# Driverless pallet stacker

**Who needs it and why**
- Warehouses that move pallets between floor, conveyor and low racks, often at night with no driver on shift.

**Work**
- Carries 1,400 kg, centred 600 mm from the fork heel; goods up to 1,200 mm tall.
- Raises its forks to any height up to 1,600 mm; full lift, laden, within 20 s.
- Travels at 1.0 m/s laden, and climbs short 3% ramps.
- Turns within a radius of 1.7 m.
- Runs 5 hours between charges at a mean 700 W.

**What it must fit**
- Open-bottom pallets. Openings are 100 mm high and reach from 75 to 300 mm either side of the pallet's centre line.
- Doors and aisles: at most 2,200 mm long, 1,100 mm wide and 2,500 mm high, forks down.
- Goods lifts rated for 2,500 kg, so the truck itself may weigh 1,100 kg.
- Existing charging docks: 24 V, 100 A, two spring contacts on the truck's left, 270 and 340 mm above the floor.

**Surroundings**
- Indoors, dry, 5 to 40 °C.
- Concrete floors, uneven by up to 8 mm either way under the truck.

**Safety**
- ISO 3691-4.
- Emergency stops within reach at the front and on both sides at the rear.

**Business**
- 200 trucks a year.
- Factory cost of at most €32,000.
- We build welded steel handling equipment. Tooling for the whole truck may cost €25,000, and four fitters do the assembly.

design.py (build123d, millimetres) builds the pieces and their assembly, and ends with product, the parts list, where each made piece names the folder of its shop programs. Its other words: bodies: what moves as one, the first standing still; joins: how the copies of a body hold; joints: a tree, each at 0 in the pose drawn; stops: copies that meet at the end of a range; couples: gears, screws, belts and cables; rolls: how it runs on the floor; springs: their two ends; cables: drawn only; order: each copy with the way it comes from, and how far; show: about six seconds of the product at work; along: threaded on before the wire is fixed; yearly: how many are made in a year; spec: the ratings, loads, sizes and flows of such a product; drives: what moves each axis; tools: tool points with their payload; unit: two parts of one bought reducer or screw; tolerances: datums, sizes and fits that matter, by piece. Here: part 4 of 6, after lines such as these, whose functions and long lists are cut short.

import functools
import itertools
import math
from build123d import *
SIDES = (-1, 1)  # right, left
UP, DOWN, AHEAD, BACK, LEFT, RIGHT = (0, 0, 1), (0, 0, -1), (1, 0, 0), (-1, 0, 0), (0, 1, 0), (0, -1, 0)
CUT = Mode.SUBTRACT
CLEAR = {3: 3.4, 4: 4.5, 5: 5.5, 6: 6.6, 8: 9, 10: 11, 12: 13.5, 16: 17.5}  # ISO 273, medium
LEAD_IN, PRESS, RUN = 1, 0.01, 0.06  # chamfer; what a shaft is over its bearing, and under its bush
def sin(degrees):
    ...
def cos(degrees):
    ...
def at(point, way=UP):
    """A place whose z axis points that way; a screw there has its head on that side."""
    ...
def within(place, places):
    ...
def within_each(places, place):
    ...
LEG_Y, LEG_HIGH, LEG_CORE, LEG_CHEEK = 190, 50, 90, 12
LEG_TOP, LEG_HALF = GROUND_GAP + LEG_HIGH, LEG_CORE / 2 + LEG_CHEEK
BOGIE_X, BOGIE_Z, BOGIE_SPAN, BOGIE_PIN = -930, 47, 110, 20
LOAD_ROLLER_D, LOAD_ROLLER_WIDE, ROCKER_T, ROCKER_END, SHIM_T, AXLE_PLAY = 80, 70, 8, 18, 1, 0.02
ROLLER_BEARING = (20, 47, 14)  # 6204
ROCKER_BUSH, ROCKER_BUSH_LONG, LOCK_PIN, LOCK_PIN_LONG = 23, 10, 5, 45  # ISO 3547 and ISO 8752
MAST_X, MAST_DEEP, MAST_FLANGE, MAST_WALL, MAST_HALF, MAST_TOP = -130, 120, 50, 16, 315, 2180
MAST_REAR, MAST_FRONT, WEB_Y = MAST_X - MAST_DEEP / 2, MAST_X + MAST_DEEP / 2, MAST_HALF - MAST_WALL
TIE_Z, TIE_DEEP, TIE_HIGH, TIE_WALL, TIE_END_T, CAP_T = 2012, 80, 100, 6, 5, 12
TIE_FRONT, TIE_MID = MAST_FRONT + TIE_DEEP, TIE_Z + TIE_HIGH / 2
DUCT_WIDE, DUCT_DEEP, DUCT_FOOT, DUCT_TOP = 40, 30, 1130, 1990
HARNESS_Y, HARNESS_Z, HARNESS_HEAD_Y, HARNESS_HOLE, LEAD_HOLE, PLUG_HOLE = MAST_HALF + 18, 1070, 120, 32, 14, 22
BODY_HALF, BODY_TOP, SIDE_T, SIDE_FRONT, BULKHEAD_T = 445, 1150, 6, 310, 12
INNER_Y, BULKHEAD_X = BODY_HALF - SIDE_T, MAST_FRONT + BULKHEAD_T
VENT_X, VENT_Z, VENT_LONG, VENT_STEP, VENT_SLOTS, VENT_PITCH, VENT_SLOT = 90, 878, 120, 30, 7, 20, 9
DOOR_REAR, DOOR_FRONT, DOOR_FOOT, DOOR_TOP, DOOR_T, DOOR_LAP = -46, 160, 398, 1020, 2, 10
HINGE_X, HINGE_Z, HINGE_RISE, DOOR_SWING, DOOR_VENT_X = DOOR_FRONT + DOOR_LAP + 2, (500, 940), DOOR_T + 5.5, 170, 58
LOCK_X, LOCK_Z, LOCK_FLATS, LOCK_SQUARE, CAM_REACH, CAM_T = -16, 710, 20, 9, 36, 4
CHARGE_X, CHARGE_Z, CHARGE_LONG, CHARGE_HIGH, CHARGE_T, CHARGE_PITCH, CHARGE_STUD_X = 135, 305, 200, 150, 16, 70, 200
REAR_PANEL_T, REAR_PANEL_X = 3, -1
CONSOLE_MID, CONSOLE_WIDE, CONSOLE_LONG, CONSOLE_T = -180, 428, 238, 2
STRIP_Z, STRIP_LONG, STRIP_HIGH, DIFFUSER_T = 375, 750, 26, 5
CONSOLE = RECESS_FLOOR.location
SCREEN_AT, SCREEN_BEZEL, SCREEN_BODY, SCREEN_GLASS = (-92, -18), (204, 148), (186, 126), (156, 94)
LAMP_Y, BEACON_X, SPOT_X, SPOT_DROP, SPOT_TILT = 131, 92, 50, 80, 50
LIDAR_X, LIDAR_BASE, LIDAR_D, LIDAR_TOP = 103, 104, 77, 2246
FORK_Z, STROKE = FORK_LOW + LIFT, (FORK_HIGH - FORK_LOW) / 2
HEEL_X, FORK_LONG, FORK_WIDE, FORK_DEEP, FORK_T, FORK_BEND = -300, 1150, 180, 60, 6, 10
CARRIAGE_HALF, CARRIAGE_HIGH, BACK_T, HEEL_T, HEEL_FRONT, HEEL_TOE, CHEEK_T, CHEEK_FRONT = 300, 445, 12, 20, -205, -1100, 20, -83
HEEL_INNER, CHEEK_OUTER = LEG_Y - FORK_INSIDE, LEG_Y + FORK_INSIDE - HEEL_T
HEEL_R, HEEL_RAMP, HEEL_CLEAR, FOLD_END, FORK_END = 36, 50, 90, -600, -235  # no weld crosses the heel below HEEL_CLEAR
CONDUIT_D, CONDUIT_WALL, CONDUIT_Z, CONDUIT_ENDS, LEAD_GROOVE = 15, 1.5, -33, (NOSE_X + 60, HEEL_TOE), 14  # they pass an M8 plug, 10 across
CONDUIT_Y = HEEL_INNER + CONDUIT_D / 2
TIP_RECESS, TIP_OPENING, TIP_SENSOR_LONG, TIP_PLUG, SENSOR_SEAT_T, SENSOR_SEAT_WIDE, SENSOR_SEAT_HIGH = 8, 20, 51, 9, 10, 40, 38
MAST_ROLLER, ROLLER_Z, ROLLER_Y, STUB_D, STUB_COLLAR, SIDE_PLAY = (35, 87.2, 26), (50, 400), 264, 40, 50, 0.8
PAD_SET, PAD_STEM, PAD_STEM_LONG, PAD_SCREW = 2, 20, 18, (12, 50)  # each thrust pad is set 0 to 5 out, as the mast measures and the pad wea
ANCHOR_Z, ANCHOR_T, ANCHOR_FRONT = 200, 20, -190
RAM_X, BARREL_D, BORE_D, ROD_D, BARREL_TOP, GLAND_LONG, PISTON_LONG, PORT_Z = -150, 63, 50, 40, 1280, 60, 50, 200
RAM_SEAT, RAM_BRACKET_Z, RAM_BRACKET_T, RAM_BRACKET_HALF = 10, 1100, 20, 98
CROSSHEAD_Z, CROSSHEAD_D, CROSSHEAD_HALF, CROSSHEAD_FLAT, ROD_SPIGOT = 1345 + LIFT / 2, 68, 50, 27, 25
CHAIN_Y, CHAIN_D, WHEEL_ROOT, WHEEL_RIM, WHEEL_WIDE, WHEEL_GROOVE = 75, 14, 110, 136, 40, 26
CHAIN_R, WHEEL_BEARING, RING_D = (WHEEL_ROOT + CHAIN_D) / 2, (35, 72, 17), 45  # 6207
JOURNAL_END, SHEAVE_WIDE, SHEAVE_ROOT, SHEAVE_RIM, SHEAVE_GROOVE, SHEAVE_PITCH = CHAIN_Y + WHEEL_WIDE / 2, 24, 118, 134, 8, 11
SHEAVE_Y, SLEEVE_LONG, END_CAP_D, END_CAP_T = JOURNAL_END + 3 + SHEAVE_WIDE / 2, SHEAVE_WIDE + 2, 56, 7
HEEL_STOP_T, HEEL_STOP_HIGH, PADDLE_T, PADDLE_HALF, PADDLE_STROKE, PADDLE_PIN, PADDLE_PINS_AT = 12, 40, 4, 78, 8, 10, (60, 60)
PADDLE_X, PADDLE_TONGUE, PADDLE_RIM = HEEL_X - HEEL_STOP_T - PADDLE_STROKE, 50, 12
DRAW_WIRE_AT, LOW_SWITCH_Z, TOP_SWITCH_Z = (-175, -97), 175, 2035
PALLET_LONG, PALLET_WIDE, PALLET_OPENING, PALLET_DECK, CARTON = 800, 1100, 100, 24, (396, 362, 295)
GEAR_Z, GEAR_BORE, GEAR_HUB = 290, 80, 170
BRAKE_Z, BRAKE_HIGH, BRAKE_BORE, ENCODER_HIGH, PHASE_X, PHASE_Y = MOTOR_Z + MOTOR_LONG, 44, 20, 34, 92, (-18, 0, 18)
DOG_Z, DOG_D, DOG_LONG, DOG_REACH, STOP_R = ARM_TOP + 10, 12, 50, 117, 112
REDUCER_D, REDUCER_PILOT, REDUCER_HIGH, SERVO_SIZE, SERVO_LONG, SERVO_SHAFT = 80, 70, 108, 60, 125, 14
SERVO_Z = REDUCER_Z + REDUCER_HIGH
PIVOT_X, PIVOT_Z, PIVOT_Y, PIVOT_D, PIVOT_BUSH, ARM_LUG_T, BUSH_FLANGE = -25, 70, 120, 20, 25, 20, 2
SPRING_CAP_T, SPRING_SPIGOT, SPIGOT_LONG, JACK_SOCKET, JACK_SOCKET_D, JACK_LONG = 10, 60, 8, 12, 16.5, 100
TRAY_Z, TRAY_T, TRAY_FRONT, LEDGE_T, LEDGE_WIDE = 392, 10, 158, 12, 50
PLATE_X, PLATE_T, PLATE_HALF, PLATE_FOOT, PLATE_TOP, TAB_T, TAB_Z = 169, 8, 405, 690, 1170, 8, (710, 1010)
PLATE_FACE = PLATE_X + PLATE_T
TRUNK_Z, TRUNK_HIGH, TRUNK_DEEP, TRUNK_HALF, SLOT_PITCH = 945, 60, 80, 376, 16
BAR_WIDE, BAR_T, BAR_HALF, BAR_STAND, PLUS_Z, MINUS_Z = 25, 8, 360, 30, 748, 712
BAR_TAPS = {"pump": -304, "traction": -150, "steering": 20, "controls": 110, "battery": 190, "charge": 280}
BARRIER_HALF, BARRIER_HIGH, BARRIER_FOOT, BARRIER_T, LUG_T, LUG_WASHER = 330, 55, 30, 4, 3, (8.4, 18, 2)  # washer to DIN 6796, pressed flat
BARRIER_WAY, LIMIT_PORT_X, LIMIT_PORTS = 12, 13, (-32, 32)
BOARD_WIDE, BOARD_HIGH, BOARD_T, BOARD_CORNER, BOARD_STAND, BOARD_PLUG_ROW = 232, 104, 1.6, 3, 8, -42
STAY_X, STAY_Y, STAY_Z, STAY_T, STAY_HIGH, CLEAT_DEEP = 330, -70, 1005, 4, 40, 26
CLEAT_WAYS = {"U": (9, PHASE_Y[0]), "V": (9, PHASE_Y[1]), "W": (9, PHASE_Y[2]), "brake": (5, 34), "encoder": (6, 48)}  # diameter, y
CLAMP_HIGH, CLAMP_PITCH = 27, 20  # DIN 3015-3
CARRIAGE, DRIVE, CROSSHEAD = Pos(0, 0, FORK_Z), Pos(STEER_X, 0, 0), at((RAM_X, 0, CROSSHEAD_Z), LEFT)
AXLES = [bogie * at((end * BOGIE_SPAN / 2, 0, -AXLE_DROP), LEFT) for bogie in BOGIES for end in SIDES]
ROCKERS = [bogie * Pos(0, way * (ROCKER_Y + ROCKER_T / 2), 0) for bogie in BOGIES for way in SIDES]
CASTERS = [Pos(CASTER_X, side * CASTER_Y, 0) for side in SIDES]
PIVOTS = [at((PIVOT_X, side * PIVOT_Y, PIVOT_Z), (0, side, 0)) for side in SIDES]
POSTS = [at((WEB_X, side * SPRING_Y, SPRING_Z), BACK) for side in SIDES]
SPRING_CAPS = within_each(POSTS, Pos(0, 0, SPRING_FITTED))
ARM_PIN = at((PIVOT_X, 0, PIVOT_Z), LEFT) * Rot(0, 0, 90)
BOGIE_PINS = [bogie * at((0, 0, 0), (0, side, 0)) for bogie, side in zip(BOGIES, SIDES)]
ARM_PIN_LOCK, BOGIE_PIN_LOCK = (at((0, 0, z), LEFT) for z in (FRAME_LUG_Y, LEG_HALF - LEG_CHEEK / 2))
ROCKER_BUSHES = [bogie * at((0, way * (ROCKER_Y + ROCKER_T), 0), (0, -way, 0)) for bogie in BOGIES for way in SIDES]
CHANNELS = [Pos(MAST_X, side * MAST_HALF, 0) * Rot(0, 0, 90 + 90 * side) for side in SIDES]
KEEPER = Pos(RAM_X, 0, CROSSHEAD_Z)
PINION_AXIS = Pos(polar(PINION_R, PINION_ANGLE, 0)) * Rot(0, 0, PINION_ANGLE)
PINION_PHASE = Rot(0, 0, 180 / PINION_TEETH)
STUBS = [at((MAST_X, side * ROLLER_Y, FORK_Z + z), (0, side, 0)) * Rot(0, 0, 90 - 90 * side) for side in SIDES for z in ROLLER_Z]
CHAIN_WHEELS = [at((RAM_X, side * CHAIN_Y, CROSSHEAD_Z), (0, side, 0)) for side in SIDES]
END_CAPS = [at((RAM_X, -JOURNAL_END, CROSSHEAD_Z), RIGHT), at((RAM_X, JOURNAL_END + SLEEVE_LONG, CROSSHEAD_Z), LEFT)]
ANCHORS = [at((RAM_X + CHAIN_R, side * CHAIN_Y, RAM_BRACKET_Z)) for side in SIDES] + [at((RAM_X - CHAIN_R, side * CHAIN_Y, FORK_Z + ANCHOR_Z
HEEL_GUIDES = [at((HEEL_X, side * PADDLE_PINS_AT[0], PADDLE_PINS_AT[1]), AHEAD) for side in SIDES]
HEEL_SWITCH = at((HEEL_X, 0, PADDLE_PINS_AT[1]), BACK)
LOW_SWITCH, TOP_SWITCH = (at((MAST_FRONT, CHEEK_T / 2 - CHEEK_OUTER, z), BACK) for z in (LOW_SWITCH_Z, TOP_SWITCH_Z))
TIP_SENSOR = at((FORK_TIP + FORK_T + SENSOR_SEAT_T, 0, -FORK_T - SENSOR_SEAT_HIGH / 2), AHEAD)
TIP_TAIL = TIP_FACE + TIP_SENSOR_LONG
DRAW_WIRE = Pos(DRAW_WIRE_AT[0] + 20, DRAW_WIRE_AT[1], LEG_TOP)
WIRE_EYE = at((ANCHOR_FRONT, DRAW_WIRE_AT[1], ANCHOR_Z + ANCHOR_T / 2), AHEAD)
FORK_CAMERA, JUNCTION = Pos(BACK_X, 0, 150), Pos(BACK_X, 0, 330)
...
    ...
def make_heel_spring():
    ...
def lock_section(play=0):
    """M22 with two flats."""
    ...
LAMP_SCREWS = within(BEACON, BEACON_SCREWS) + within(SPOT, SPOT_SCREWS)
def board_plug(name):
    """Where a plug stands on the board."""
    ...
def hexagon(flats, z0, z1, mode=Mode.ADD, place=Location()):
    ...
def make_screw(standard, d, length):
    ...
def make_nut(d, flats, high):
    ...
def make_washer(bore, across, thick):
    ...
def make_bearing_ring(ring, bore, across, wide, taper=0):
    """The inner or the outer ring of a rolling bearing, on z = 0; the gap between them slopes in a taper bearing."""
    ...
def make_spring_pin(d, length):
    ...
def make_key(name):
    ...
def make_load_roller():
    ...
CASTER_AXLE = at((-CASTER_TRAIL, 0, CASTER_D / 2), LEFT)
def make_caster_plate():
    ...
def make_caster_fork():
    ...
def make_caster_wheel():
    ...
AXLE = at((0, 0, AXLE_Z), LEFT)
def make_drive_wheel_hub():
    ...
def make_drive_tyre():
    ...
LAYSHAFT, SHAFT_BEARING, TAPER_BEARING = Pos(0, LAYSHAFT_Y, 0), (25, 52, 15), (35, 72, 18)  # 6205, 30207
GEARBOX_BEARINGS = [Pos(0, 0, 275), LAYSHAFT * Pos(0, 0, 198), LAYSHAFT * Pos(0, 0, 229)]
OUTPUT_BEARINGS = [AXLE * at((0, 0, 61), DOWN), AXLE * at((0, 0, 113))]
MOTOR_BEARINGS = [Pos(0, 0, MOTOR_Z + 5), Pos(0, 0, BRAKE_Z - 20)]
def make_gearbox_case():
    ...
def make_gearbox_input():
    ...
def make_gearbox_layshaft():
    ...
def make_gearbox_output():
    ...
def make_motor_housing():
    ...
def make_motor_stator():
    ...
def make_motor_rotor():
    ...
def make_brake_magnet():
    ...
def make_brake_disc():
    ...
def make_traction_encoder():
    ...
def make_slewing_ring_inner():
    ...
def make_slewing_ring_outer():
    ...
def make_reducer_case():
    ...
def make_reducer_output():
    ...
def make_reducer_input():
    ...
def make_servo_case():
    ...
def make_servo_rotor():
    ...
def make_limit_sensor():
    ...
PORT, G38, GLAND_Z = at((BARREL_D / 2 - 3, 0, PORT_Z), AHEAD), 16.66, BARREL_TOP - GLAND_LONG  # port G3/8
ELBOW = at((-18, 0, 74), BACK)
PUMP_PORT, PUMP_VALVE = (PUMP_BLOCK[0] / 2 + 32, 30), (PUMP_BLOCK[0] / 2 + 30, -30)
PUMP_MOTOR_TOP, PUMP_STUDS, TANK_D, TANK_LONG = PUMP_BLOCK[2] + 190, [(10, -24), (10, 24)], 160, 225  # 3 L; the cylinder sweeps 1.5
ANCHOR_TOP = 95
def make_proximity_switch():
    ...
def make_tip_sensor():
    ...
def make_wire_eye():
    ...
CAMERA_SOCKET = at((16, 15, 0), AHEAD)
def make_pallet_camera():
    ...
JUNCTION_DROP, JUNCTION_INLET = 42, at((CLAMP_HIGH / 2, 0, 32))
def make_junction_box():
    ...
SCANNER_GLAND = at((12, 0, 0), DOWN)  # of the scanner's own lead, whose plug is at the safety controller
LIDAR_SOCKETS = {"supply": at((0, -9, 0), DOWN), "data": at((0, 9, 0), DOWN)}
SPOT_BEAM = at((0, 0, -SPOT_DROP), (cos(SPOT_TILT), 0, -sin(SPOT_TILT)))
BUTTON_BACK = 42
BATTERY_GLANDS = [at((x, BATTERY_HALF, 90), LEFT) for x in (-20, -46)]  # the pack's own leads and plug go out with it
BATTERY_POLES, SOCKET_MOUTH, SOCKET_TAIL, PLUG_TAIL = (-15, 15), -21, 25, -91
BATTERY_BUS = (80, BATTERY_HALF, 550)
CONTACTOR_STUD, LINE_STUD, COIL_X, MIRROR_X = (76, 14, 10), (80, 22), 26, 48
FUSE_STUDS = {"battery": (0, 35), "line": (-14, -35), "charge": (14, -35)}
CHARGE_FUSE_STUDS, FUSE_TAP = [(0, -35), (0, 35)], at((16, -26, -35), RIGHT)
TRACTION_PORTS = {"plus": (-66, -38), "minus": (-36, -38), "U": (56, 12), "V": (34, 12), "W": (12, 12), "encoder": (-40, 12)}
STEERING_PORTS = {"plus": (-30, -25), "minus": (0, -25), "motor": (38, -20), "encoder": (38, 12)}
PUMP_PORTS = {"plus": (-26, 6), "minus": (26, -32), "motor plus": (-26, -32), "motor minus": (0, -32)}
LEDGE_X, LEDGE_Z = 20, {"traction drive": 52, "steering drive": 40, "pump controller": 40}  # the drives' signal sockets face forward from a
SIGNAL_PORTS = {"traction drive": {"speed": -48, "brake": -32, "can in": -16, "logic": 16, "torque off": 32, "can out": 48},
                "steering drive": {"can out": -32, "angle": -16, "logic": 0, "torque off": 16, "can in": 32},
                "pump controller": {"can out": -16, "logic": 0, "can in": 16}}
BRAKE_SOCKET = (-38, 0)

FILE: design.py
def make_cable_trunk():
    half = TRUNK_HIGH / 2
    with BuildPart() as trunk:
        block(0, TRUNK_DEEP, -TRUNK_HALF, TRUNK_HALF, -half, half)
        block(2, TRUNK_DEEP, -TRUNK_HALF, TRUNK_HALF, 2 - half, half - 2, CUT)
        with Locations((TRUNK_DEEP / 2 + 2, 0, 0)):
            with GridLocations(0, SLOT_PITCH, 1, 2 * (TRUNK_HALF // SLOT_PITCH) + 1):
                Box(TRUNK_DEEP - 12, 10, TRUNK_HIGH, mode=CUT)
        holes(TRUNK_SCREWS, 6.5)  # of its perforated base, DIN 43659
    return trunk.part


def make_insulator():
    with BuildPart() as insulator:
        hexagon(22, 0, BAR_STAND)
        boss(6, -8, 0)
        boss(6, BAR_STAND - 12, BAR_STAND, mode=CUT)
    return insulator.part


LUG_REACH, LUG_HIGH = 20, 20


def make_cable_lug():
    with BuildPart() as lug:
        with BuildSketch():
            SlotCenterPoint((LUG_REACH / 2, 0), (LUG_REACH, 0), 20)
            Circle(CLEAR[8] / 2, mode=CUT)
        extrude(amount=LUG_T)
        boss(18, 0, LUG_HIGH, [Pos(LUG_REACH, 0, 0)])
    return lug.part


def make_branch_fuse():
    with BuildPart() as fuse:
        add(make_cable_lug())
        block(LUG_REACH - 8, LUG_REACH + 14, -11, 11, 0, LUG_HIGH - 5)
    return fuse.part


def make_board_standoff():
    with BuildPart() as standoff:
        hexagon(5.5, -BOARD_STAND, 0)
        boss(3, -BOARD_STAND - 6, -BOARD_STAND)
        boss(3, -6, 0, mode=CUT)
    return standoff.part


def make_fan():
    with BuildPart() as fan:
        with BuildSketch():
            RectangleRounded(120, 120, 6)
            Circle(57, mode=CUT)
        extrude(amount=25)
        boss(46, 2, 24)
        with Locations((0, 0, 23)):
            with PolarLocations(39, 4, 45):
                Box(40, 4, 2)
        with Locations((0, 0, 11)):
            with PolarLocations(37, 7):
                Box(32, 24, 1.5, rotation=(35, 0, 0))
        holes(FAN_SCREWS, CLEAR[4])
    return fan.part


def make_grommet(hole, wall, lip):
    bore, rim = 0.8 * hole, hole + 2 * lip
    with BuildPart() as grommet:
        lathe((bore, -2), (rim, -2), (rim, 0), (hole, 0), (hole, wall), (rim, wall), (rim, wall + 2), (bore, wall + 2))
    return grommet.part


def make_cable_bush(hole, long):
    """Pushed into its hole up to the flange."""
    with BuildPart() as bush:
        lathe((hole - 5, 2), (hole + 5, 2), (hole + 5, 0), (hole + 0.2, 0), (hole + 0.2, 1 - long), (hole - 1, -long), (hole - 5, -long))
    return bush.part


def make_cable_cleat():
    with BuildPart() as cleat:
        block(0, CLEAT_DEEP, -44, 72, -15, 15)
        for d, y in CLEAT_WAYS.values():
            boss(d, -15, 15, [Pos(CLEAT_DEEP / 2, y, 0)], CUT)
        holes(CLEAT_SCREWS, CLEAR[5])
    return cleat.part


def clamp_way(side, along=0):
    return Pos(side * CLAMP_PITCH / 2, along, CLAMP_HIGH / 2)


def make_twin_clamp():
    with BuildPart() as clamp:
        block(-18, 18, -15, 15, 0, CLAMP_HIGH)
        boss(6, -15, 15, [clamp_way(side) * at((0, 0, 0), LEFT) for side in SIDES], CUT)
        holes([CLAMP_SCREW], CLEAR[6])
    return clamp.part


def make_cable_gland():
    with BuildPart() as gland:
        lathe((0, -10), (25, -10), (25, 0), (28, 0), (28, 24), (22, 30), (0, 30))
        hexagon(30, 0, 5)
        hexagon(30, 12, 22)
        boss(6, -10, 30, [Pos(side * SHEAVE_PITCH / 2, 0, 0) for side in SIDES], CUT)
    return gland.part


KNUCKLE = at((0, 0, HINGE_RISE), LEFT)


def make_hinge_frame_leaf():
    stop = HINGE_RISE + (8 * sin(DOOR_SWING) + HINGE_RISE - DOOR_T - 3) / -cos(DOOR_SWING)
    with BuildPart() as leaf:
        block(6, 30, -29, 29, 0, DOOR_T + 3)
        block(8, 14, -8, 8, 0, stop)
        boss(5, -29, 29, [KNUCKLE])
        for side in SIDES:
            block(0, 6, side * 15.1, side * 29, 0, DOOR_T + 3)
            boss(11, side * 15.1, side * 29, [KNUCKLE])
        holes(HINGE_SCREWS[2:], CLEAR[5])
    return leaf.part


def make_hinge_door_leaf():
    with BuildPart() as leaf:
        block(-36, -6, -29, 29, DOOR_T, DOOR_T + 3)
        block(-6, 0, -15, 15, DOOR_T, DOOR_T + 3)
        boss(11, -15, 15, [KNUCKLE])
        boss(5.1, -15, 15, [KNUCKLE], CUT)
        holes(HINGE_SCREWS[:2], CLEAR[5])
    return leaf.part


def make_lock_body():
    with BuildPart() as body:
        extrude(lock_section(), amount=CAM_FACE + 0.1)
        lathe((0, 0), (28, 0), (28, 3), (24, 6), (0, 6))
        boss(14.1, CAM_FACE, 6, mode=CUT)
        boss(18.1, 0.9, 6, mode=CUT)
    return body.part


def make_lock_insert():
    half = LOCK_SQUARE / 2
    with BuildPart() as insert:
        lathe((0, CAM_FACE), (14, CAM_FACE), (14, 1), (18, 1), (18, 6), (0, 6))
        block(-half, half, -half, half, CAM_FACE - CAM_T + 0.3, CAM_FACE)
        hexagon(8, 2, 6, CUT)
        holes([CAM_SCREW], 6, 12)
    return insert.part


def make_lock_cam():
    with BuildPart() as cam:
        with BuildSketch(Plane.XY.offset(CAM_FACE)):
            add(outline([(-CAM_REACH, -10, 4), (10, -10, 8), (10, 10, 8), (-CAM_REACH, 10, 4)]))
        extrude(amount=-CAM_T)
        chamfer(cam.faces().sort_by(Axis.Z)[-1].edges(), 1.5)
        with BuildSketch(Plane.XY.offset(CAM_FACE)):
            Rectangle(LOCK_SQUARE + 0.1, LOCK_SQUARE + 0.1)
        extrude(amount=-CAM_T, mode=CUT)
    return cam.part


CHARGE_STRIPS = [Pos(0, way * CHARGE_PITCH / 2, 0) for way in SIDES]
CHARGE_STUD = Pos(CHARGE_STUD_X - CHARGE_X, 0, 0)


def make_charging_block():
    with BuildPart() as insulator:
        with BuildSketch():
            RectangleRounded(CHARGE_LONG, CHARGE_HIGH, 6)
        extrude(amount=CHARGE_T)
        boss(24, -SIDE_T - 8, 0, [strip * CHARGE_STUD for strip in CHARGE_STRIPS])
        boss(10.2, -SIDE_T - 8, CHARGE_T, [strip * CHARGE_STUD for strip in CHARGE_STRIPS], CUT)
        holes(CHARGER_SCREWS, CLEAR[5])
        boss(10, 0, CHARGE_T, CHARGER_SCREWS, CUT)
    return insulator.part


def make_charging_strip():
    with BuildPart() as strip:
        with BuildSketch(Plane.XY.offset(CHARGE_T)):
            RectangleRounded(CHARGE_LONG - 36, 40, 4)
        extrude(amount=4)
        boss(10, -30, CHARGE_T, [CHARGE_STUD])
    return strip.part


# ================================================================ the load that it carries
PALLET_FRONT = PADDLE_X - PADDLE_T - 0.5


def make_pallet():
    edge = PALLET_WIDE / 2 - 45
    with BuildPart() as pallet:
        for y in (-edge, 0, edge):
            block(-PALLET_LONG, 0, y - 45, y + 45, -PALLET_OPENING, 15 - PALLET_OPENING)
            for x in (0, 120 - PALLET_LONG, 60 - PALLET_LONG / 2):
                block(x - 120, x, y - 45, y + 45, -PALLET_OPENING, 0)
        block(-PALLET_LONG, 0, -PALLET_WIDE / 2, PALLET_WIDE / 2, 0, PALLET_DECK)
    return pallet.part


def make_carton():
    with BuildPart() as carton:
        Box(*CARTON, align=(Align.CENTER, Align.CENTER, Align.MIN))
        fillet(carton.edges(), 4)
    return carton.part


CARTONS = [Pos(PALLET_FRONT - PALLET_LONG / 2 + x * (CARTON[0] + 3) / 2, y * (CARTON[1] + 3), FORK_Z + PALLET_DECK + layer * CARTON[2])
           for layer in (0, 1) for x in SIDES for y in (-1, 0, 1)]


# ================================================================ cables, chains and hose
RED, DARK, GREY, ORANGE, GREEN, VIOLET, YELLOW = (f"{colour} rubber" for colour in ("#c0281e", "black", "grey", "#e07020", "#208060", "#6040a0", "#e0c020"))
LANES = itertools.cycle(range(TRUNK_Z - 15, TRUNK_Z + 16, 6))


def xyz(point):
    return [round(v, 3) + 0 for v in (point.position if isinstance(point, Location) else point)]


def cable(d, finish, *way, radius=None):
    """Runs through corners, which are rounded to 3.5 diameters; a body's name stands before the corners that it carries."""
    body, corners = "frame", []
    for item in way:
        if isinstance(item, str):
            body = item
        else:
            corners.append((body, Vector(xyz(item))))
    legs = [(b - a).normalized() for (_, a), (_, b) in zip(corners, corners[1:])]
    points = [(*corners[0], legs[0])]
    for (body, corner), before, after in zip(corners[1:], legs, legs[1:]):
        cut = (radius or 3.5 * d) * math.tan(math.radians(before.get_angle(after)) / 2)
        points += [(body, corner - before * cut, before), (body, corner + after * cut, after)]
    points.append((*corners[-1], legs[-1]))
    kept = [point for point, last in zip(points, [None] + points) if not last or (point[1] - last[1]).length > 0.5]
    return {"d": d, "finish": finish, "through": [[body, xyz(point), xyz(heading)] for body, point, heading in kept]}


def port(unit, x, y, z):
    return (ON_PLATE[unit] * Pos(x, y, z)).position


def stud(contactor, side):
    return port(contactor, CONTACTOR_STUD[0], side * CONTACTOR_STUD[1], CONTACTOR_STUD[2])


def line_stud(side):
    return port("line contactor", LINE_STUD[0], 0, side * LINE_STUD[1])


def pump_stud(use):
    return port("pump controller", 63, *PUMP_PORTS[use])


def fuse_stud(use):
    return port("fuse", 42, *FUSE_STUDS[use])


def tab(contactor, x):
    """The terminals of a contactor's coil or of its mirror contact."""
    return [port(contactor, x, 0, 38)]


def to_drive(drive, use):
    """Down from the trunk and back into a signal socket."""
    return [port(drive, x, SIGNAL_PORTS[drive][use], LEDGE_Z[drive]) for x in (72, LEDGE_X + 6)]


def lug(use, z):
    return Vector(PLATE_FACE + BAR_STAND + BAR_T + LUG_HIGH, BAR_TAPS[use] + LUG_REACH, z)


def under(unit, x, y):
    return port(unit, x, y, -54)


def over(unit, x, y):
    return port(unit, x, y, 54)


def jumper(d, finish, start, end, x):
    """A bow between two terminals that face forward."""
    return cable(d, finish, start, (x, start.Y, start.Z), (x, end.Y, end.Z), end)


def from_board(name, x):
    plug = (BOARD * Pos(*board_plug(name), BOARD_T)).position
    return [plug, (x, plug.Y, plug.Z)]


def trunked(d, finish, start, end, *onward):
    """Through a slot of the trunk, along it, and out by another slot or by its end."""
    (x0, y0, _), (x1, y1, _), lane = xyz(start[-1]), xyz(end[0]), next(LANES)
    return cable(d, finish, *start, (x0, y0, lane), (x1, y1, lane), *end, *onward)


def up_the_mast(d, finish, start, shift, *onward):
    """Past the battery, through the bulkhead, up the duct and along the top tie into the head."""
    duct, tie = MAST_HALF + DUCT_DEEP / 2 + 1, MAST_FRONT + TIE_DEEP / 2
    way = [(215, 422, HARNESS_Z), (120, 422, HARNESS_Z), (0, 359, HARNESS_Z), (MAST_X, duct, HARNESS_Z), (MAST_X, duct, TIE_MID), (tie, duct, TIE_MID), (tie, HARNESS_HEAD_Y, TIE_MID)]
    way = [Vector(corner) + Vector(shift, shift, shift) for corner in way]
    return trunked(d, finish, start, way, (onward[0][0], way[-1].Y, way[-1].Z), *onward)


def over_the_sheave(finish, start, side, *onward):
    """Reeved like the chains. It rises into its clamp on the carriage from a free loop, which gives 70 mm as the chains stretch or are reset."""
    y, z, loop, top = SHEAVE_Y + side * SHEAVE_PITCH / 2, CABLE_GLAND.position.Z, FORK_Z + ANCHOR_Z + 65, FORK_Z + CARRIAGE_HIGH - 9 + 6 * side
    held = (CARRIAGE * CARRIAGE_CLAMP * clamp_way(side)).position
    fixed = trunked(6, finish, start, [(238 + 5 * side, 422, z), (120, 422, z), (5 * side, y, z)], (RAM_X + CHAIN_R, y, z), (RAM_X + CHAIN_R, y, RAM_BRACKET_Z + 40))
    wrap = cable(6, finish, "ram", (RAM_X + CHAIN_R, y, CROSSHEAD_Z), *[(RAM_X + way * CHAIN_R, y, CROSSHEAD_Z + CHAIN_R) for way in (1, -1)],
                 (RAM_X - CHAIN_R, y, CROSSHEAD_Z), radius=CHAIN_R)
    carried = cable(6, finish, "lift", (RAM_X - CHAIN_R, y, top + 30), (RAM_X - CHAIN_R, y, top), (RAM_X - CHAIN_R, HEEL_INNER - 9 + 3.5 * side, loop), (held.X, held.Y, loop),
                    (held.X, held.Y, top), (onward[0].X, onward[0].Y, top), *onward)
    return fixed | {"through": fixed["through"] + wrap["through"] + carried["through"]}


def from_console(d, finish, place, end):
    """Hangs in a loop, so that the cover is drawn forward before the lead is unplugged."""
    return cable(d, finish, CONSOLE * place, CONSOLE * place * Pos(0, 0, -26), (335, end.Y, 1125), (335, end.Y, 1000), (275, end.Y, 1000),
                 (275, end.Y, end.Z + 22), end + (0, 0, 22), end)


def steered(way, finish, gland, bow, *onward):
    """Hangs from the cleat in a slack bow, which takes up steering and float; beyond the cleat it lies still, and arches over to the drive unless it goes elsewhere."""
    (d, y), x, start = CLEAT_WAYS[way], STAY_X + CLEAT_DEEP / 2, (DRIVE * Pos(gland)).position
    if onward:
        top = onward[0].Z
        onward = [(x, onward[0].Y, top), *onward]
    else:
        end, top = port("traction drive", 80, *TRACTION_PORTS[way]), STAY_Z + 70 + 0.8 * y
        onward = [(x, end.Y, top), (x, end.Y, end.Z), end]
    return cable(d, finish, "steering", start, start + (0, 0, 45), "frame", (bow, y, 780), (x, y, STAY_Z - 50), (x, y, top), *onward)


def rear_stop_lead(side):
    """Along the back of the electrical plate, and over its top edge."""
    tail, end = (REAR_STOPS[side > 0] * Pos(0, 0, -BUTTON_BACK)).position, over("safety", 14, 8 * side)
    x, z = PLATE_X - 20, PLATE_TOP + 12
    return cable(5, YELLOW, tail, tail + (30, 0, 0), (x, tail.Y, z), (x, end.Y, z), (end.X, end.Y, z), end)


def rear_scanner_lead():
    """Down the right side plate, through the bulkhead beside the height encoder's lead, and along the foot beam."""
    end, (y, z), low = (REAR_SCANNER * SCANNER_GLAND * Pos(0, 0, 6)).position, BULKHEAD_GROMMETS[1], LEG_TOP + 6
    x, y, z = RAM_X + 42, y - 8, z + 8
    return trunked(6, YELLOW, [under("safety", 14, -32)], [(191, -410, z)], (60, y, z), (x, y, z), (x, y, low), (x, 25, low), (end.X, 55, low), (end.X, end.Y, low), end)


def over_the_deck(start, side, *onward):
    """Down the right side plate, through the clamps on the deck and down beside the scanner."""
    first, second = ((clamp * clamp_way(side)).position for clamp in DECK_CLAMPS)
    return trunked(6, YELLOW, start, [(201 + 6 * side, first.Y, first.Z)], (370 + 4 * side, first.Y, first.Z), (second.X, -330 - 4 * side, first.Z),
                   (second.X, -52, first.Z), (second.X, -52, onward[0][2]), *onward)


def limit_lead(side, y):
    tail, bend = (DRIVE * LIMIT_SENSORS[side > 0] * Pos(x, 0, 7.5) for x in (36, 60))
    end = port("steering drive", 13, y, -58)
    return cable(4, DARK, "float", tail, bend, "frame", (end.X, 260 * side, 520), (end.X, end.Y, 680), end)


def servo_lead(d, finish, y, terminal):
    gland, end = DRIVE * PINION_AXIS * Pos(0, y, SERVO_Z + SERVO_LONG + 10), port("steering drive", 53, *STEERING_PORTS[terminal])
    return {"d": d, "finish": finish, "through": [["float", xyz(gland), UP], ["frame", [end.X + 30, end.Y, end.Z], BACK], ["frame", xyz(end), BACK]]}


def junction(y):
    return (CARRIAGE * JUNCTION * Pos(JUNCTION_DROP, y, -38)).position


def tip_lead(side):
    """A ready-made lead: its M8 plug is pushed through groove and conduit from the heel."""
    start, tail = junction(30 * side), (CARRIAGE * Pos(0, side * LEG_Y, 0) * TIP_SENSOR * Pos(0, 0, TIP_TAIL + TIP_PLUG)).position
    x, y, z = FORK_END + 18, side * CONDUIT_Y, FORK_Z + CONDUIT_Z
    return cable(4, DARK, "lift", start, (start.X, start.Y, FORK_Z + HEEL_CLEAR), (x, start.Y, z), (x, y, z), (CONDUIT_ENDS[0] - 20, y, z), (tail.X + 50, tail.Y, tail.Z), tail)


def head_port(y, z):
    return (HEAD_TERMINALS * Pos(32, y, z)).position


def to_head_box(y, z, x, *way):
    end = head_port(y, z)
    return cable(4, DARK, *way, (x, end.Y, end.Z), end)


SOCKET_LEADS, PLUG_LEADS = ([port("battery socket", x, 0, z) for z in BATTERY_POLES] for x in (SOCKET_TAIL, PLUG_TAIL))
PACK_LEADS = [(BATTERY * gland * Pos(0, 0, 6)).position for gland in BATTERY_GLANDS]
CHARGE_FUSE_ENDS = [port("charge fuse", 42, *place) for place in CHARGE_FUSE_STUDS]
SCANNER_LEAD = (SCANNER * SCANNER_GLAND * Pos(0, 0, 6)).position
CAMERA_LEAD = (CARRIAGE * FORK_CAMERA * CAMERA_SOCKET * Pos(0, 0, 4)).position
LIDAR_SUPPLY, LIDAR_DATA = ((LIDAR * socket * Pos(0, 0, 14)).position for socket in LIDAR_SOCKETS.values())
PUMP_TERMINALS = [(PUMP * Pos(*place, PUMP_MOTOR_TOP + 12)).position for place in PUMP_STUDS]
CHARGE_TERMINALS = [(CHARGER * strip * CHARGE_STUD * Pos(0, 0, -30)).position for strip in CHARGE_STRIPS]
HOSE_END, VALVE_SOCKET = (PUMP * Pos(*PUMP_PORT, 0)).position, (PUMP * Pos(*PUMP_VALVE, 72)).position
BUTTON_TAILS = [button * Pos(0, 0, -BUTTON_BACK) for button in BUTTONS]
HEIGHT_Y, HEIGHT_Z = BULKHEAD_GROMMETS[1]

POWER_CABLES = [
    *[cable(15, finish, start, (start.X, end.Y, start.Z), (start.X, end.Y, end.Z), end) for finish, start, end in zip((RED, DARK), PACK_LEADS, PLUG_LEADS)],
    jumper(15, RED, SOCKET_LEADS[0], fuse_stud("battery"), 320),
    jumper(15, DARK, SOCKET_LEADS[1], lug("battery", MINUS_Z), 315),
    jumper(15, RED, fuse_stud("line"), line_stud(1), 312),
    jumper(15, RED, line_stud(-1), lug("battery", PLUS_Z), 312),
    jumper(11, RED, lug("traction", PLUS_Z), port("traction drive", 80, *TRACTION_PORTS["plus"]), 298),
    jumper(11, DARK, lug("traction", MINUS_Z), port("traction drive", 80, *TRACTION_PORTS["minus"]), 316),
    jumper(6, RED, lug("steering", PLUS_Z), port("steering drive", 53, *STEERING_PORTS["plus"]), 258),
    jumper(6, DARK, lug("steering", MINUS_Z), port("steering drive", 53, *STEERING_PORTS["minus"]), 268),
    jumper(11, RED, lug("pump", PLUS_Z), stud("pump contactor", 1), 294),
    jumper(11, RED, stud("pump contactor", -1), pump_stud("plus"), 294),
    jumper(11, DARK, lug("pump", MINUS_Z), pump_stud("minus"), 280),
    *[cable(11, finish, start, (end.X, start.Y, start.Z), end + (0, 0, 30), end)
      for finish, start, end in zip((RED, DARK), (pump_stud("motor plus"), pump_stud("motor minus")), PUMP_TERMINALS)],
    cable(9, RED, CHARGE_TERMINALS[0], CHARGE_TERMINALS[0] - (0, 37, 0), (CHARGE_STUD_X, 378, 600), (345, 300, 700), stud("charge contactor", -1) + (92, 0, 0), stud("charge contactor", -1)),
    cable(9, DARK, CHARGE_TERMINALS[1], CHARGE_TERMINALS[1] - (0, 55, 0), (CHARGE_STUD_X, 360, 560),
          lug("charge", MINUS_Z) + (48, 0, -72), lug("charge", MINUS_Z) + (48, 0, 0), lug("charge", MINUS_Z)),
    jumper(9, RED, stud("charge contactor", 1), CHARGE_FUSE_ENDS[0], 288),
    jumper(9, RED, CHARGE_FUSE_ENDS[1], fuse_stud("charge"), 255),
]
MOTOR_CABLES = [
    *[steered(phase, ORANGE, (PHASE_X, y, BRAKE_Z - 4), 455) for phase, y in zip("UVW", PHASE_Y)],
    steered("brake", GREY, (40, 0, BRAKE_Z + BRAKE_HIGH + 8), 410, port("safety", 90, *BRAKE_SOCKET)),
    steered("encoder", GREEN, (0, 0, BRAKE_Z + BRAKE_HIGH + ENCODER_HIGH + 8), 375),
    servo_lead(13, ORANGE, 13, "motor"), servo_lead(6, GREEN, -13, "encoder"), *map(limit_lead, SIDES, LIMIT_PORTS),
]
CONTROL_CABLES = [
    trunked(4, RED, [ON_PLATE["fuse"] * FUSE_TAP * Pos(0, 0, out) for out in (6, 30)], [under("breaker", 38, 0)]),
    from_console(4, RED, BUTTON_TAILS[3] * Pos(0, -4, 0), over("breaker", 38, 0)),
    from_console(4, RED, BUTTON_TAILS[3] * Pos(0, 4, 0), over("converter", 40, -12)),
    trunked(4, DARK, [lug("controls", MINUS_Z), lug("controls", MINUS_Z) + (16, 0, 0), (248, 96, 780)], [under("converter", 46, -16)]),
    cable(4, RED, over("converter", 20, 12), over("converter", 20, 12) + (0, 0, 18), over("precharge", 20, 0) + (0, 0, 18), over("precharge", 20, 0)),
    trunked(4, RED, [lug("controls", PLUS_Z), lug("controls", PLUS_Z) + (16, 0, 0), (248, 176, 780)], [under("precharge", 52, 0)]),
    trunked(4, YELLOW, [under("safety", 50, 32)], [under("precharge", 26, 0)]),
    trunked(5, GREY, [under("converter", 26, -16)], [under("safety", 32, 0)]),
    trunked(5, GREY, [under("converter", 26, 0)], [under("switch", 26, 8)]),
    trunked(5, GREY, [under("converter", 46, 0)], [port("computer", 28, -48, -66)]),
    trunked(5, GREY, from_board("supply", 218), [under("converter", 26, 16)]),
    trunked(5, GREY, [under("converter", 66, 0)], to_drive("traction drive", "logic")),
    trunked(5, GREY, [under("converter", 66, 16)], to_drive("steering drive", "logic")),
    from_console(5, YELLOW, BUTTON_TAILS[0], over("safety", 28, -24)),
    from_console(4, GREY, BUTTON_TAILS[1], over("safety", 56, 0)),
    from_console(4, GREY, BUTTON_TAILS[2], over("safety", 28, 24)),
    trunked(4, YELLOW, [under("safety", 32, 16)], tab("line contactor", COIL_X)),
    trunked(4, YELLOW, [under("safety", 50, 16)], tab("line contactor", MIRROR_X)),
    trunked(4, YELLOW, [under("safety", 32, -16)], tab("pump contactor", COIL_X)),
    trunked(4, YELLOW, [under("safety", 50, -16)], tab("pump contactor", MIRROR_X)),
    over_the_deck([under("safety", 32, -32)], 1, (SCANNER_LEAD.X, 0, 80), SCANNER_LEAD),
    over_the_deck([under("safety", 50, -32)], -1, (DECK_CLAMPS[1].position.X, 0, RAIL_Z_MID), BUMPER_LEAD),
    cable(5, VIOLET, BATTERY * Pos(BATTERY_BUS) * Pos(0, 6, 0), BATTERY * Pos(BATTERY_BUS) * Pos(0, 100, 0), (192, 430, 957), (203, 192, 957), under("safety", 32, 32)),
    trunked(5, VIOLET, [under("safety", 68, -32)], to_drive("steering drive", "can in")),
    trunked(5, VIOLET, to_drive("steering drive", "can out")[::-1], to_drive("traction drive", "can in")),
    trunked(5, VIOLET, to_drive("traction drive", "can out")[::-1], to_drive("pump controller", "can in")),
    trunked(5, VIOLET, from_board("can in", 224), to_drive("pump controller", "can out")),
    trunked(5, GREEN, [under("safety", 68, -16)], to_drive("traction drive", "speed")),
    trunked(5, VIOLET, from_board("can out", 224), [port("computer", 28, 16, -66)]),
    trunked(4, GREY, [port("computer", 28, 48, -66)], [port("inertial unit", 20, 0, -26)]),
    trunked(6, GREEN, [under("switch", 26, -8)], [port("computer", 28, -16, -66)]),
    from_console(6, GREEN, Pos(*SCREEN_AT, CONSOLE_T - 36), over("switch", 40, 0)),
    trunked(4, GREY, from_board("charge", 236), tab("charge contactor", COIL_X)),
    trunked(4, GREY, from_board("sounder", 244), [port("sounder", 24, 0, -33)]),
    trunked(5, GREY, from_board("valve", 230), [under("safety", 68, 32)]),
    trunked(5, YELLOW, [under("safety", 68, 16)], [(214, -409, 540), (VALVE_SOCKET.X, -409, 540), (VALVE_SOCKET.X, VALVE_SOCKET.Y, 540), VALVE_SOCKET]),
    trunked(4, GREY, from_board("strip", 242), [(218, -418, 560), (330, -418, 560), (330, -405, STRIP_Z), (410, -360, STRIP_Z), (447, -360, STRIP_Z)]),
    trunked(4, GREY, from_board("fan", 212), [(186, -429, VENT_Z - 30), (VENT_X + 60, -429, VENT_Z - 30)]),
    trunked(4, DARK, [under("safety", 50, 0)], [(188, -418, LOW_SWITCH_Z), (60, LOW_SWITCH.position.Y, LOW_SWITCH_Z), LOW_SWITCH * Pos(0, 0, -39)]),
    trunked(5, GREEN, from_board("height", 224), [(200, -420, HEIGHT_Z), (60, HEIGHT_Y, HEIGHT_Z), (-98, HEIGHT_Y, HEIGHT_Z), DRAW_WIRE * Pos(57, 0, 50), DRAW_WIRE * Pos(37, 0, 50)]),
    trunked(5, GREY, [under("converter", 66, -16)], to_drive("pump controller", "logic")),
    trunked(5, GREY, [under("safety", 14, -16)], to_drive("traction drive", "brake")),
    trunked(4, YELLOW, [under("safety", 14, 0)], to_drive("traction drive", "torque off")),
    trunked(4, YELLOW, [under("safety", 14, 16)], to_drive("steering drive", "torque off")),

    trunked(5, GREEN, [under("safety", 14, 32)], to_drive("steering drive", "angle")),
    rear_stop_lead(-1), rear_stop_lead(1), rear_scanner_lead(),
]
HEAD_CABLES = [
    up_the_mast(6, GREEN, [under("switch", 46, -8)], 4.5, (LIDAR_X, LIDAR_DATA.Y, TIE_MID + 4.5), LIDAR_DATA),
    up_the_mast(6, GREEN, [under("switch", 46, 8)], -4.5, (88, 0, TIE_MID - 7.5), HEAD_CAMERA * Pos(-19, 0, TIE_MID - 7.5 - HEAD_FLOOR)),
    up_the_mast(6, GREY, from_board("head", 230), 0, (72, head_port(20, -8).Y, TIE_MID), head_port(20, -8)),
    to_head_box(0, 10, 80, BEACON, (BEACON_X, LAMP_Y, 2080)),
    to_head_box(0, -10, LIDAR_X, LIDAR_SUPPLY, (LIDAR_X, LIDAR_SUPPLY.Y, head_port(0, -10).Z)),
    to_head_box(-20, -12, 105, SPOT * SPOT_BEAM * Pos(0, 0, -22), SPOT * SPOT_BEAM * Pos(0, 0, -35), (SPOT_X, -LAMP_Y, TIE_Z - 20), (SPOT_X, -LAMP_Y, 2058), (105, -LAMP_Y - 20, 2058)),
    to_head_box(-20, 10, 70, TOP_SWITCH * Pos(0, 0, -39), TOP_SWITCH * Pos(0, 0, -140), TOP_SWITCH * Pos(0, 0, -140) * Pos(0, -45, 0)),
]
CARRIAGE_CABLES = [
    over_the_sheave(GREEN, [under("switch", 66, 8)], -1, *[CAMERA_LEAD + (x, 0, z) for x, z in ((40, 135), (22, 90), (22, 0), (0, 0))]),
    over_the_sheave(GREY, [under("safety", 68, 0)], 1, (CARRIAGE * JUNCTION * JUNCTION_INLET * Pos(0, 0, 6)).position), tip_lead(-1), tip_lead(1),
    cable(4, DARK, "lift", junction(0), junction(0) - (0, 0, 110), CARRIAGE * HEEL_SWITCH * Pos(0, 0, -BACK_T - JUNCTION_DROP), CARRIAGE * HEEL_SWITCH * Pos(0, 0, -39)),
]
CHAINS = [cable(CHAIN_D, "blackened steel", fixed * Pos(0, 0, ANCHOR_TOP), "ram", *[(RAM_X + way * CHAIN_R, fixed.position.Y, CROSSHEAD_Z + CHAIN_R) for way in (1, -1)],
                "lift", carried * Pos(0, 0, ANCHOR_TOP), radius=CHAIN_R) for fixed, carried in zip(ANCHORS[:2], ANCHORS[2:])]
HOSE_START = (Pos(RAM_X, 0, 0) * PORT * ELBOW).position
HOSE = cable(14, DARK, HOSE_START, (HOSE_START.X, -215, PORT_Z), (340, -215, PORT_Z), (HOSE_END.X, HOSE_END.Y, PORT_Z), HOSE_END)
MEASURING_WIRE = cable(1, "steel", DRAW_WIRE * Pos(-20, 0, 90), "lift", CARRIAGE * WIRE_EYE * Pos(0, 0, 15) * Pos(0, -10, 0))
CABLES = CHAINS + [HOSE, MEASURING_WIRE] + POWER_CABLES + MOTOR_CABLES + CONTROL_CABLES + HEAD_CABLES + CARRIAGE_CABLES


# ================================================================ screws: standard, diameter, length, places
CAP, BUTTON, FLUSH, SET, HEX = "ISO4762", "ISO7380", "ISO10642", "ISO4026", "ISO4017"
TIE_ENDS, CLAMPS = [Pos(0, side * (MAST_HALF + TIE_END_T / 2), 0) for side in SIDES], [CARRIAGE * CARRIAGE_CLAMP] + DECK_CLAMPS
SCREWS = {
    "Axle set screw, thread lock": (SET, 4, 8, [rocker * screw for rocker in ROCKERS for screw in AXLE_SET_SCREWS]),
    "Motor shaft set screw, thread lock": (SET, 6, 8, [DRIVE * INPUT_SET_SCREW]),
    "Caster screw, thread lock": (CAP, 10, 25, [caster * screw for caster in CASTERS for screw in CASTER_SCREWS]),
    "Wheel screw, thread lock": (CAP, 10, 25, within(DRIVE, WHEEL_SCREWS)),
    "Outer ring screw": (CAP, 8, 35, within(DRIVE, SLEW_OUTER_SCREWS)),
    "Inner ring screw": (CAP, 8, 90, within(DRIVE, SLEW_INNER_SCREWS)),
    "Motor screw, thread lock": (CAP, 10, 30, within(DRIVE, MOTOR_SCREWS)),
    "Brake screw, thread lock": (CAP, 6, 16, within(DRIVE, BRAKE_SCREWS)),
    "Encoder screw": (CAP, 4, 10, within(DRIVE, ENCODER_SCREWS)),
    "Reducer screw, thread lock": (CAP, 6, 16, within(DRIVE * PINION_AXIS, REDUCER_SCREWS)),
    "Servo screw, thread lock": (CAP, 5, 16, within(DRIVE * PINION_AXIS, SERVO_SCREWS)),
    "Pinion screw, thread lock": (BUTTON, 8, 25, [DRIVE * PINION_AXIS * PINION_SCREW]),
    "Steering stop screw": (CAP, 12, 16, within(DRIVE, STOP_SCREWS)),
    "Limit sensor screw": (CAP, 4, 30, [DRIVE * sensor * screw for sensor in LIMIT_SENSORS for screw in LIMIT_SCREWS]),
    "Jack screw": (HEX, 16, JACK_LONG, JACK_SCREWS),
    "Frame lug screw, thread lock": (CAP, 12, 35, [lug * screw for lug in FRAME_LUGS for screw in FRAME_LUG_SCREWS]),
    "Mast cover screw, thread lock": (BUTTON, 6, 10, [channel * screw for channel in CHANNELS for screw in MAST_COVER_SCREWS] + [TIE_ENDS[0] * TIE_PLUG]),
    "Keeper screw, thread lock": (CAP, 6, 16, within(KEEPER, KEEPER_SCREWS)),
    "Twin clamp screw, thread lock": (CAP, 6, 35, within_each(CLAMPS, CLAMP_SCREW)),
    "Stay screw, thread lock": (CAP, 6, 12, STAY_SCREWS),
    "Cleat screw, thread lock": (CAP, 5, 35, within(CLEAT, CLEAT_SCREWS)),
    "Runner screw, thread lock": (FLUSH, 4, 10, [runner * screw for runner in RUNNERS for screw in RUNNER_SCREWS]),
    "Head lid screw, thread lock": (BUTTON, 5, 8, LID_SCREWS),
    "Cylinder foot screw": (FLUSH, 12, 60, [RAM_FOOT_SCREW]),
    "Rod screw": (CAP, 10, 50, [ROD_SCREW]),
    "End cap screw, thread lock": (CAP, 10, 25, [END_CAPS[0] * Pos(0, 0, END_CAP_T)]),
    "Sheave screw, thread lock": (CAP, 10, 50, [END_CAPS[1] * Pos(0, 0, END_CAP_T)]),
    "Top stop screw": (CAP, 12, 50, [channel * screw for channel in CHANNELS for screw in TOP_STOP_SCREWS]),
    "Thrust pad screw": (SET, *PAD_SCREW, [stub * THRUST_SCREW for stub in STUBS]),
    "Paddle screw, thread lock": (FLUSH, 4, 10, within(CARRIAGE, PADDLE_SCREWS)),
    "Carriage sensor screw": (CAP, 5, 12, within(CARRIAGE * FORK_CAMERA, FORK_CAMERA_SCREWS) + within(CARRIAGE * JUNCTION, JUNCTION_SCREWS)),
    "Height encoder screw": (CAP, 5, 12, within(DRAW_WIRE, DRAW_WIRE_SCREWS)),
    "Power unit screw": (CAP, 10, 30, within(PUMP, PUMP_SCREWS)),
    "Pump flange screw": (CAP, 6, 16, within(PUMP, PUMP_MOTOR_SCREWS)),
    "Tray screw": (FLUSH, 8, 20, TRAY_SCREWS),
    "Battery screw": (CAP, 8, 25, within(BATTERY, BATTERY_SCREWS)),
    "Battery stop screw": (CAP, 10, 40, [BATTERY_STOP]),
    "Plate screw, thread lock": (CAP, 8, 16, PLATE_SCREWS),
    "Unit screw, thread lock": (CAP, 5, 12, UNIT_SCREWS + within(BARRIER, BARRIER_SCREWS)),
    "Rail and trunk screw, thread lock": (BUTTON, 5, 8, within(ON_PLATE["rail"], DIN_SCREWS) + within(ON_PLATE["trunk"], TRUNK_SCREWS)),
    "Bus bar screw": (CAP, 6, 16, [insulator * Pos(0, 0, BAR_STAND + BAR_T) for insulator in INSULATORS]),
    "Lug screw": (CAP, 8, 25, within_each(LUG_HEADS, Pos(0, 0, LUG_WASHER[2]))),
    "Board screw": (CAP, 3, 6, BOARD_SCREWS),
    "Fan screw": (CAP, 4, 30, within(FAN, FAN_SCREWS)),
    "Charging block screw": (CAP, 5, 12, within(CHARGER, CHARGER_SCREWS)),
    "Door leaf screw": (BUTTON, 5, 12, [hinge * screw for hinge in HINGES for screw in HINGE_SCREWS[:2]]),
    "Hinge screw, thread lock": (BUTTON, 5, 12, [hinge * screw for hinge in HINGES for screw in HINGE_SCREWS[2:]]),
    "Cam screw, thread lock": (BUTTON, 6, 10, [LOCK * CAM_SCREW]),
    "Rear panel screw, thread lock": (CAP, 6, 16, REAR_PANEL_SCREWS),
    "Screen screw": (CAP, 3, 6, within(CONSOLE, SCREEN_SCREWS)),
    "Bumper rail screw": (FLUSH, 6, 16, RAIL_SCREWS),
    "Hood screw, thread lock": (BUTTON, 5, 8, within(SCANNER, HOOD_SCREWS)),
    "Scanner screw": (FLUSH, 3, 8, within(SCANNER, SCANNER_SCREWS) + within(REAR_SCANNER, SCANNER_SCREWS)),
    "Stand screw, thread lock": (CAP, 5, 12, within(REAR_SCANNER, STAND_SCREWS)),
    "Head screw, thread lock": (CAP, 6, 12, HEAD_SCREWS),
    "Head shell screw, thread lock": (CAP, 8, 12, SHELL_SCREWS),
    "Lidar screw": (CAP, 5, 12, within(LIDAR, LIDAR_SCREWS)),
    "Lamp screw": (CAP, 5, 12, LAMP_SCREWS),
    "Head camera screw": (FLUSH, 4, 10, within(HEAD_CAMERA, HEAD_CAMERA_SCREWS)),
    "Head terminal screw, thread lock": (CAP, 4, 8, within(HEAD_TERMINALS, HEAD_TERMINAL_SCREWS)),
}


def placed(piece, places):
    return [place * piece for place in places]


def screws(name):
    *size, places = SCREWS[name]
    return placed(make_screw(*size), places)


def inward(x, side, z):
    """The place of a lug that stands in from a side plate."""
    return Plane((x, side * INNER_Y, z), x_dir=(0, -side, 0), z_dir=AHEAD).location


FORKS = [CARRIAGE * Pos(0, side * LEG_Y, 0) for side in SIDES]
ROLLER_BEARINGS = [axle * at((0, 0, side * (LOAD_ROLLER_WIDE / 2 - ROLLER_BEARING[2])), (0, 0, side)) for axle in AXLES for side in SIDES]
WHEEL_BEARINGS = [wheel * at((0, 0, side * (WHEEL_WIDE / 2 - WHEEL_BEARING[2])), (0, 0, side)) for wheel in CHAIN_WHEELS for side in SIDES]
STEERING = DRIVE * PINION_AXIS
PINION = STEERING * PINION_PHASE
RAM = Pos(RAM_X, 0, 0)
BUTTON_NUTS = within_each(within(CONSOLE, BUTTONS), at((0, 0, -CONSOLE_T), DOWN)) + within_each(REAR_STOPS, at((0, 0, -REAR_PANEL_T), DOWN))
LOCK_PINS = within_each(within_each(BOGIE_PINS, BOGIE_PIN_LOCK) + [ARM_PIN * ARM_PIN_LOCK], Pos(0, 0, -LOCK_PIN_LONG / 2 - 3))

if __name__ == "__main__":
    assembly = Compound(children=[
        Pos() * make_foot_beam(),  # Foot beam-1
        *placed(make_leg_cheek(), [Pos(0, side * LEG_Y + way * (LEG_HALF - LEG_CHEEK / 2), 0) for side in SIDES for way in SIDES]),  # Leg cheek
        *placed(make_mast_channel(), CHANNELS),  # Mast channel
        *placed(make_mast_cover(), CHANNELS),  # Mast cover
        *placed(make_top_stop(), CHANNELS),  # Top stop
        Pos() * make_top_tie(),  # Top tie-1
        TIE_ENDS[0] * make_tie_end_right(),  # Right tie end-1
        TIE_ENDS[1] * make_tie_end_left(),  # Left tie end-1
        Pos() * make_mast_cap(),  # Mast cap-1
        Pos() * make_cable_duct(),  # Cable duct-1
        Pos() * make_bulkhead(),  # Bulkhead-1
        Pos() * make_ram_bracket(),  # Ram bracket-1
        Pos() * make_side_plate_right(),  # Right side plate-1
        Pos() * make_side_plate_left(),  # Left side plate-1
        Pos() * make_skirt(),  # Skirt-1
        Pos() * make_deck(),  # Deck-1
        *placed(make_tray_ledge(), [Pos(0, side * (INNER_Y - LEDGE_WIDE / 2), 0) for side in SIDES]),  # Tray ledge
        *placed(make_plate_tab(), [inward(PLATE_X - TAB_T / 2, side, z) for side in SIDES for z in TAB_Z]),  # Plate tab
        *placed(make_peg_lug(), [inward(SIDE_FRONT - TAB_T / 2, side, PEG_Z) for side in SIDES]),  # Peg lug
        Pos() * make_pump_bracket(),  # Pump bracket-1

        *placed(make_rocker(), ROCKERS),  # Rocker
        *placed(make_roller_axle(), AXLES),  # Roller axle
        *placed(make_load_roller(), AXLES),  # Load roller
        *placed(make_bearing_ring("inner", *ROLLER_BEARING), ROLLER_BEARINGS),  # Load roller bearing inner ring
        *placed(make_bearing_ring("outer", *ROLLER_BEARING), ROLLER_BEARINGS),  # Load roller bearing outer ring
        *placed(make_washer(ROLLER_BEARING[0] + 0.1, 28, SHIM_T), [bearing * Pos(0, 0, ROLLER_BEARING[2]) for bearing in ROLLER_BEARINGS]),  # Shim
        *placed(make_washer(BOGIE_PIN, ROCKER_BUSH + 4 * PRESS, ROCKER_BUSH_LONG), ROCKER_BUSHES),  # Rocker bush
        *placed(make_bogie_pin(), BOGIE_PINS),  # Bogie pin
        *placed(make_spring_pin(LOCK_PIN, LOCK_PIN_LONG), LOCK_PINS),  # Lock pin
        *placed(make_caster_plate(), CASTERS),  # Caster plate
        *placed(make_caster_fork(), CASTERS),  # Caster fork
        *placed(make_caster_wheel(), within_each(CASTERS, CASTER_AXLE)),  # Caster wheel

        DRIVE * make_drive_arm(),  # Drive arm-1
        *placed(make_arm_lug(), [Pos(0, side * PIVOT_Y, 0) for side in SIDES]),  # Arm lug
        Pos() * make_arm_web(),  # Arm web-1
        *placed(make_spring_post(), POSTS),  # Spring post
        *placed(make_arm_bush(), PIVOTS),  # Arm bush
        ARM_PIN * make_arm_pin(),  # Arm pin-1
        *placed(make_frame_lug(), FRAME_LUGS),  # Frame lug
        *placed(make_arm_spring(), POSTS),  # Arm spring
        *placed(make_spring_cap(), SPRING_CAPS),  # Spring cap
        *placed(make_nut(16, 24, 8), JACK_NUTS),  # Jack lock nut
        DRIVE * make_slewing_ring_outer(),  # Slewing bearing outer ring-1
        DRIVE * make_slewing_ring_inner(),  # Slewing bearing inner ring-1
        DRIVE * make_steering_gear(),  # Steering gear-1
        DRIVE * make_motor_adapter(),  # Motor adapter-1
        DRIVE * DOG * make_spring_pin(DOG_D, DOG_LONG),  # Stop dog-1
        *placed(make_limit_sensor(), within(DRIVE, LIMIT_SENSORS)),  # Steering limit sensor
        STEERING * make_reducer_case(),  # Steering reducer case-1
        PINION * make_reducer_output(),  # Steering reducer output-1
        STEERING * make_reducer_input(),  # Steering reducer input-1
        STEERING * make_servo_case(),  # Steering servo stator-1
        STEERING * make_servo_rotor(),  # Steering servo rotor-1
        PINION * make_steering_pinion(),  # Steering pinion-1
        PINION * make_key("Pinion key"),  # Pinion key-1
        STEERING * make_key("Servo key"),  # Servo key-1
        STEERING * Pos(0, 0, GEAR_Z - 3) * make_washer(9, 28, 3),  # Pinion washer-1
        DRIVE * make_gearbox_case(),  # Gearbox case-1
        DRIVE * make_gearbox_input(),  # Gearbox input pinion-1
        DRIVE * make_gearbox_layshaft(),  # Gearbox layshaft-1
        DRIVE * make_gearbox_output(),  # Gearbox output shaft-1
        *placed(make_bearing_ring("inner", *SHAFT_BEARING), within(DRIVE, GEARBOX_BEARINGS)),  # Gearbox bearing inner ring
        *placed(make_bearing_ring("outer", *SHAFT_BEARING), within(DRIVE, GEARBOX_BEARINGS)),  # Gearbox bearing outer ring
        *placed(make_bearing_ring("inner", *TAPER_BEARING, 8), within(DRIVE, OUTPUT_BEARINGS)),  # Taper bearing inner ring
        *placed(make_bearing_ring("outer", *TAPER_BEARING, 8), within(DRIVE, OUTPUT_BEARINGS)),  # Taper bearing outer ring
        DRIVE * AXLE * Pos(0, 0, 34) * make_washer(38.6, 62, 8),  # Output lip seal-1
        DRIVE * make_drive_wheel_hub(),  # Drive wheel hub-1
        DRIVE * make_drive_tyre(),  # Drive tyre-1
        DRIVE * make_motor_housing(),  # Traction motor housing-1
        DRIVE * make_motor_stator(),  # Traction motor stator-1
        DRIVE * make_motor_rotor(),  # Traction motor rotor-1
        *placed(make_bearing_ring("inner", *SHAFT_BEARING), within(DRIVE, MOTOR_BEARINGS)),  # Motor bearing inner ring
        *placed(make_bearing_ring("outer", *SHAFT_BEARING), within(DRIVE, MOTOR_BEARINGS)),  # Motor bearing outer ring
        DRIVE * make_brake_magnet(),  # Traction brake magnet-1
        DRIVE * make_brake_disc(),  # Traction brake disc-1
        DRIVE * make_key("Brake key"),  # Brake key-1
        DRIVE * make_traction_encoder(),  # Traction encoder-1

        *placed(make_fork(), FORKS),  # Fork
        *placed(make_fork_nose(), FORKS),  # Fork nose
        *placed(make_fork_conduit(), [CARRIAGE * at((0, side * CONDUIT_Y, CONDUIT_Z), AHEAD) for side in SIDES]),  # Fork conduit
        *placed(make_sensor_seat(), FORKS),  # Sensor seat
        *placed(make_heel_plate(), [CARRIAGE * Pos(0, side * (CHEEK_OUTER + HEEL_T / 2), 0) for side in SIDES]),  # Heel plate
        CARRIAGE * Pos(0, -HEEL_INNER - HEEL_T / 2, 0) * make_inner_heel_plate_right(),  # Right inner heel plate-1
        CARRIAGE * Pos(0, HEEL_INNER + HEEL_T / 2, 0) * make_inner_heel_plate_left(),  # Left inner heel plate-1
        CARRIAGE * make_back_plate(),  # Back plate-1
        *placed(make_carriage_cheek(), [CARRIAGE * Pos(0, side * (CHEEK_OUTER - CHEEK_T / 2), 0) for side in SIDES]),  # Carriage cheek
        CARRIAGE * make_anchor_plate(),  # Anchor plate-1
        *placed(make_roller_stub(), STUBS),  # Roller stub
        *placed(make_bearing_ring("inner", *MAST_ROLLER), STUBS),  # Mast roller inner ring
        *placed(make_bearing_ring("outer", *MAST_ROLLER), STUBS),  # Mast roller outer ring
        *placed(make_thrust_pad(), STUBS),  # Thrust pad
        *placed(make_nut(12, 18, 10.8), within_each(STUBS, THRUST_NUT)),  # Pad lock nut
        CARRIAGE * make_heel_stop(),  # Heel stop-1
        CARRIAGE * make_heel_paddle(),  # Heel paddle-1
        *placed(make_heel_bush(), within(CARRIAGE, HEEL_GUIDES)),  # Heel bush
        *placed(make_heel_pin(), within(CARRIAGE, HEEL_GUIDES)),  # Heel pin
        *placed(make_heel_spring(), within_each(within(CARRIAGE, HEEL_GUIDES), Pos(0, 0, PADDLE_X - HEEL_X))),  # Heel spring

        *placed(make_proximity_switch(), [CARRIAGE * HEEL_SWITCH, LOW_SWITCH, TOP_SWITCH]),  # Proximity switch
        *placed(make_tip_sensor(), within_each(FORKS, TIP_SENSOR)),  # Fork tip sensor
        CARRIAGE * FORK_CAMERA * make_pallet_camera(),  # Pallet camera-1
        CARRIAGE * JUNCTION * make_junction_box(),  # Carriage junction box-1
        CARRIAGE * WIRE_EYE * make_wire_eye(),  # Draw wire eye-1
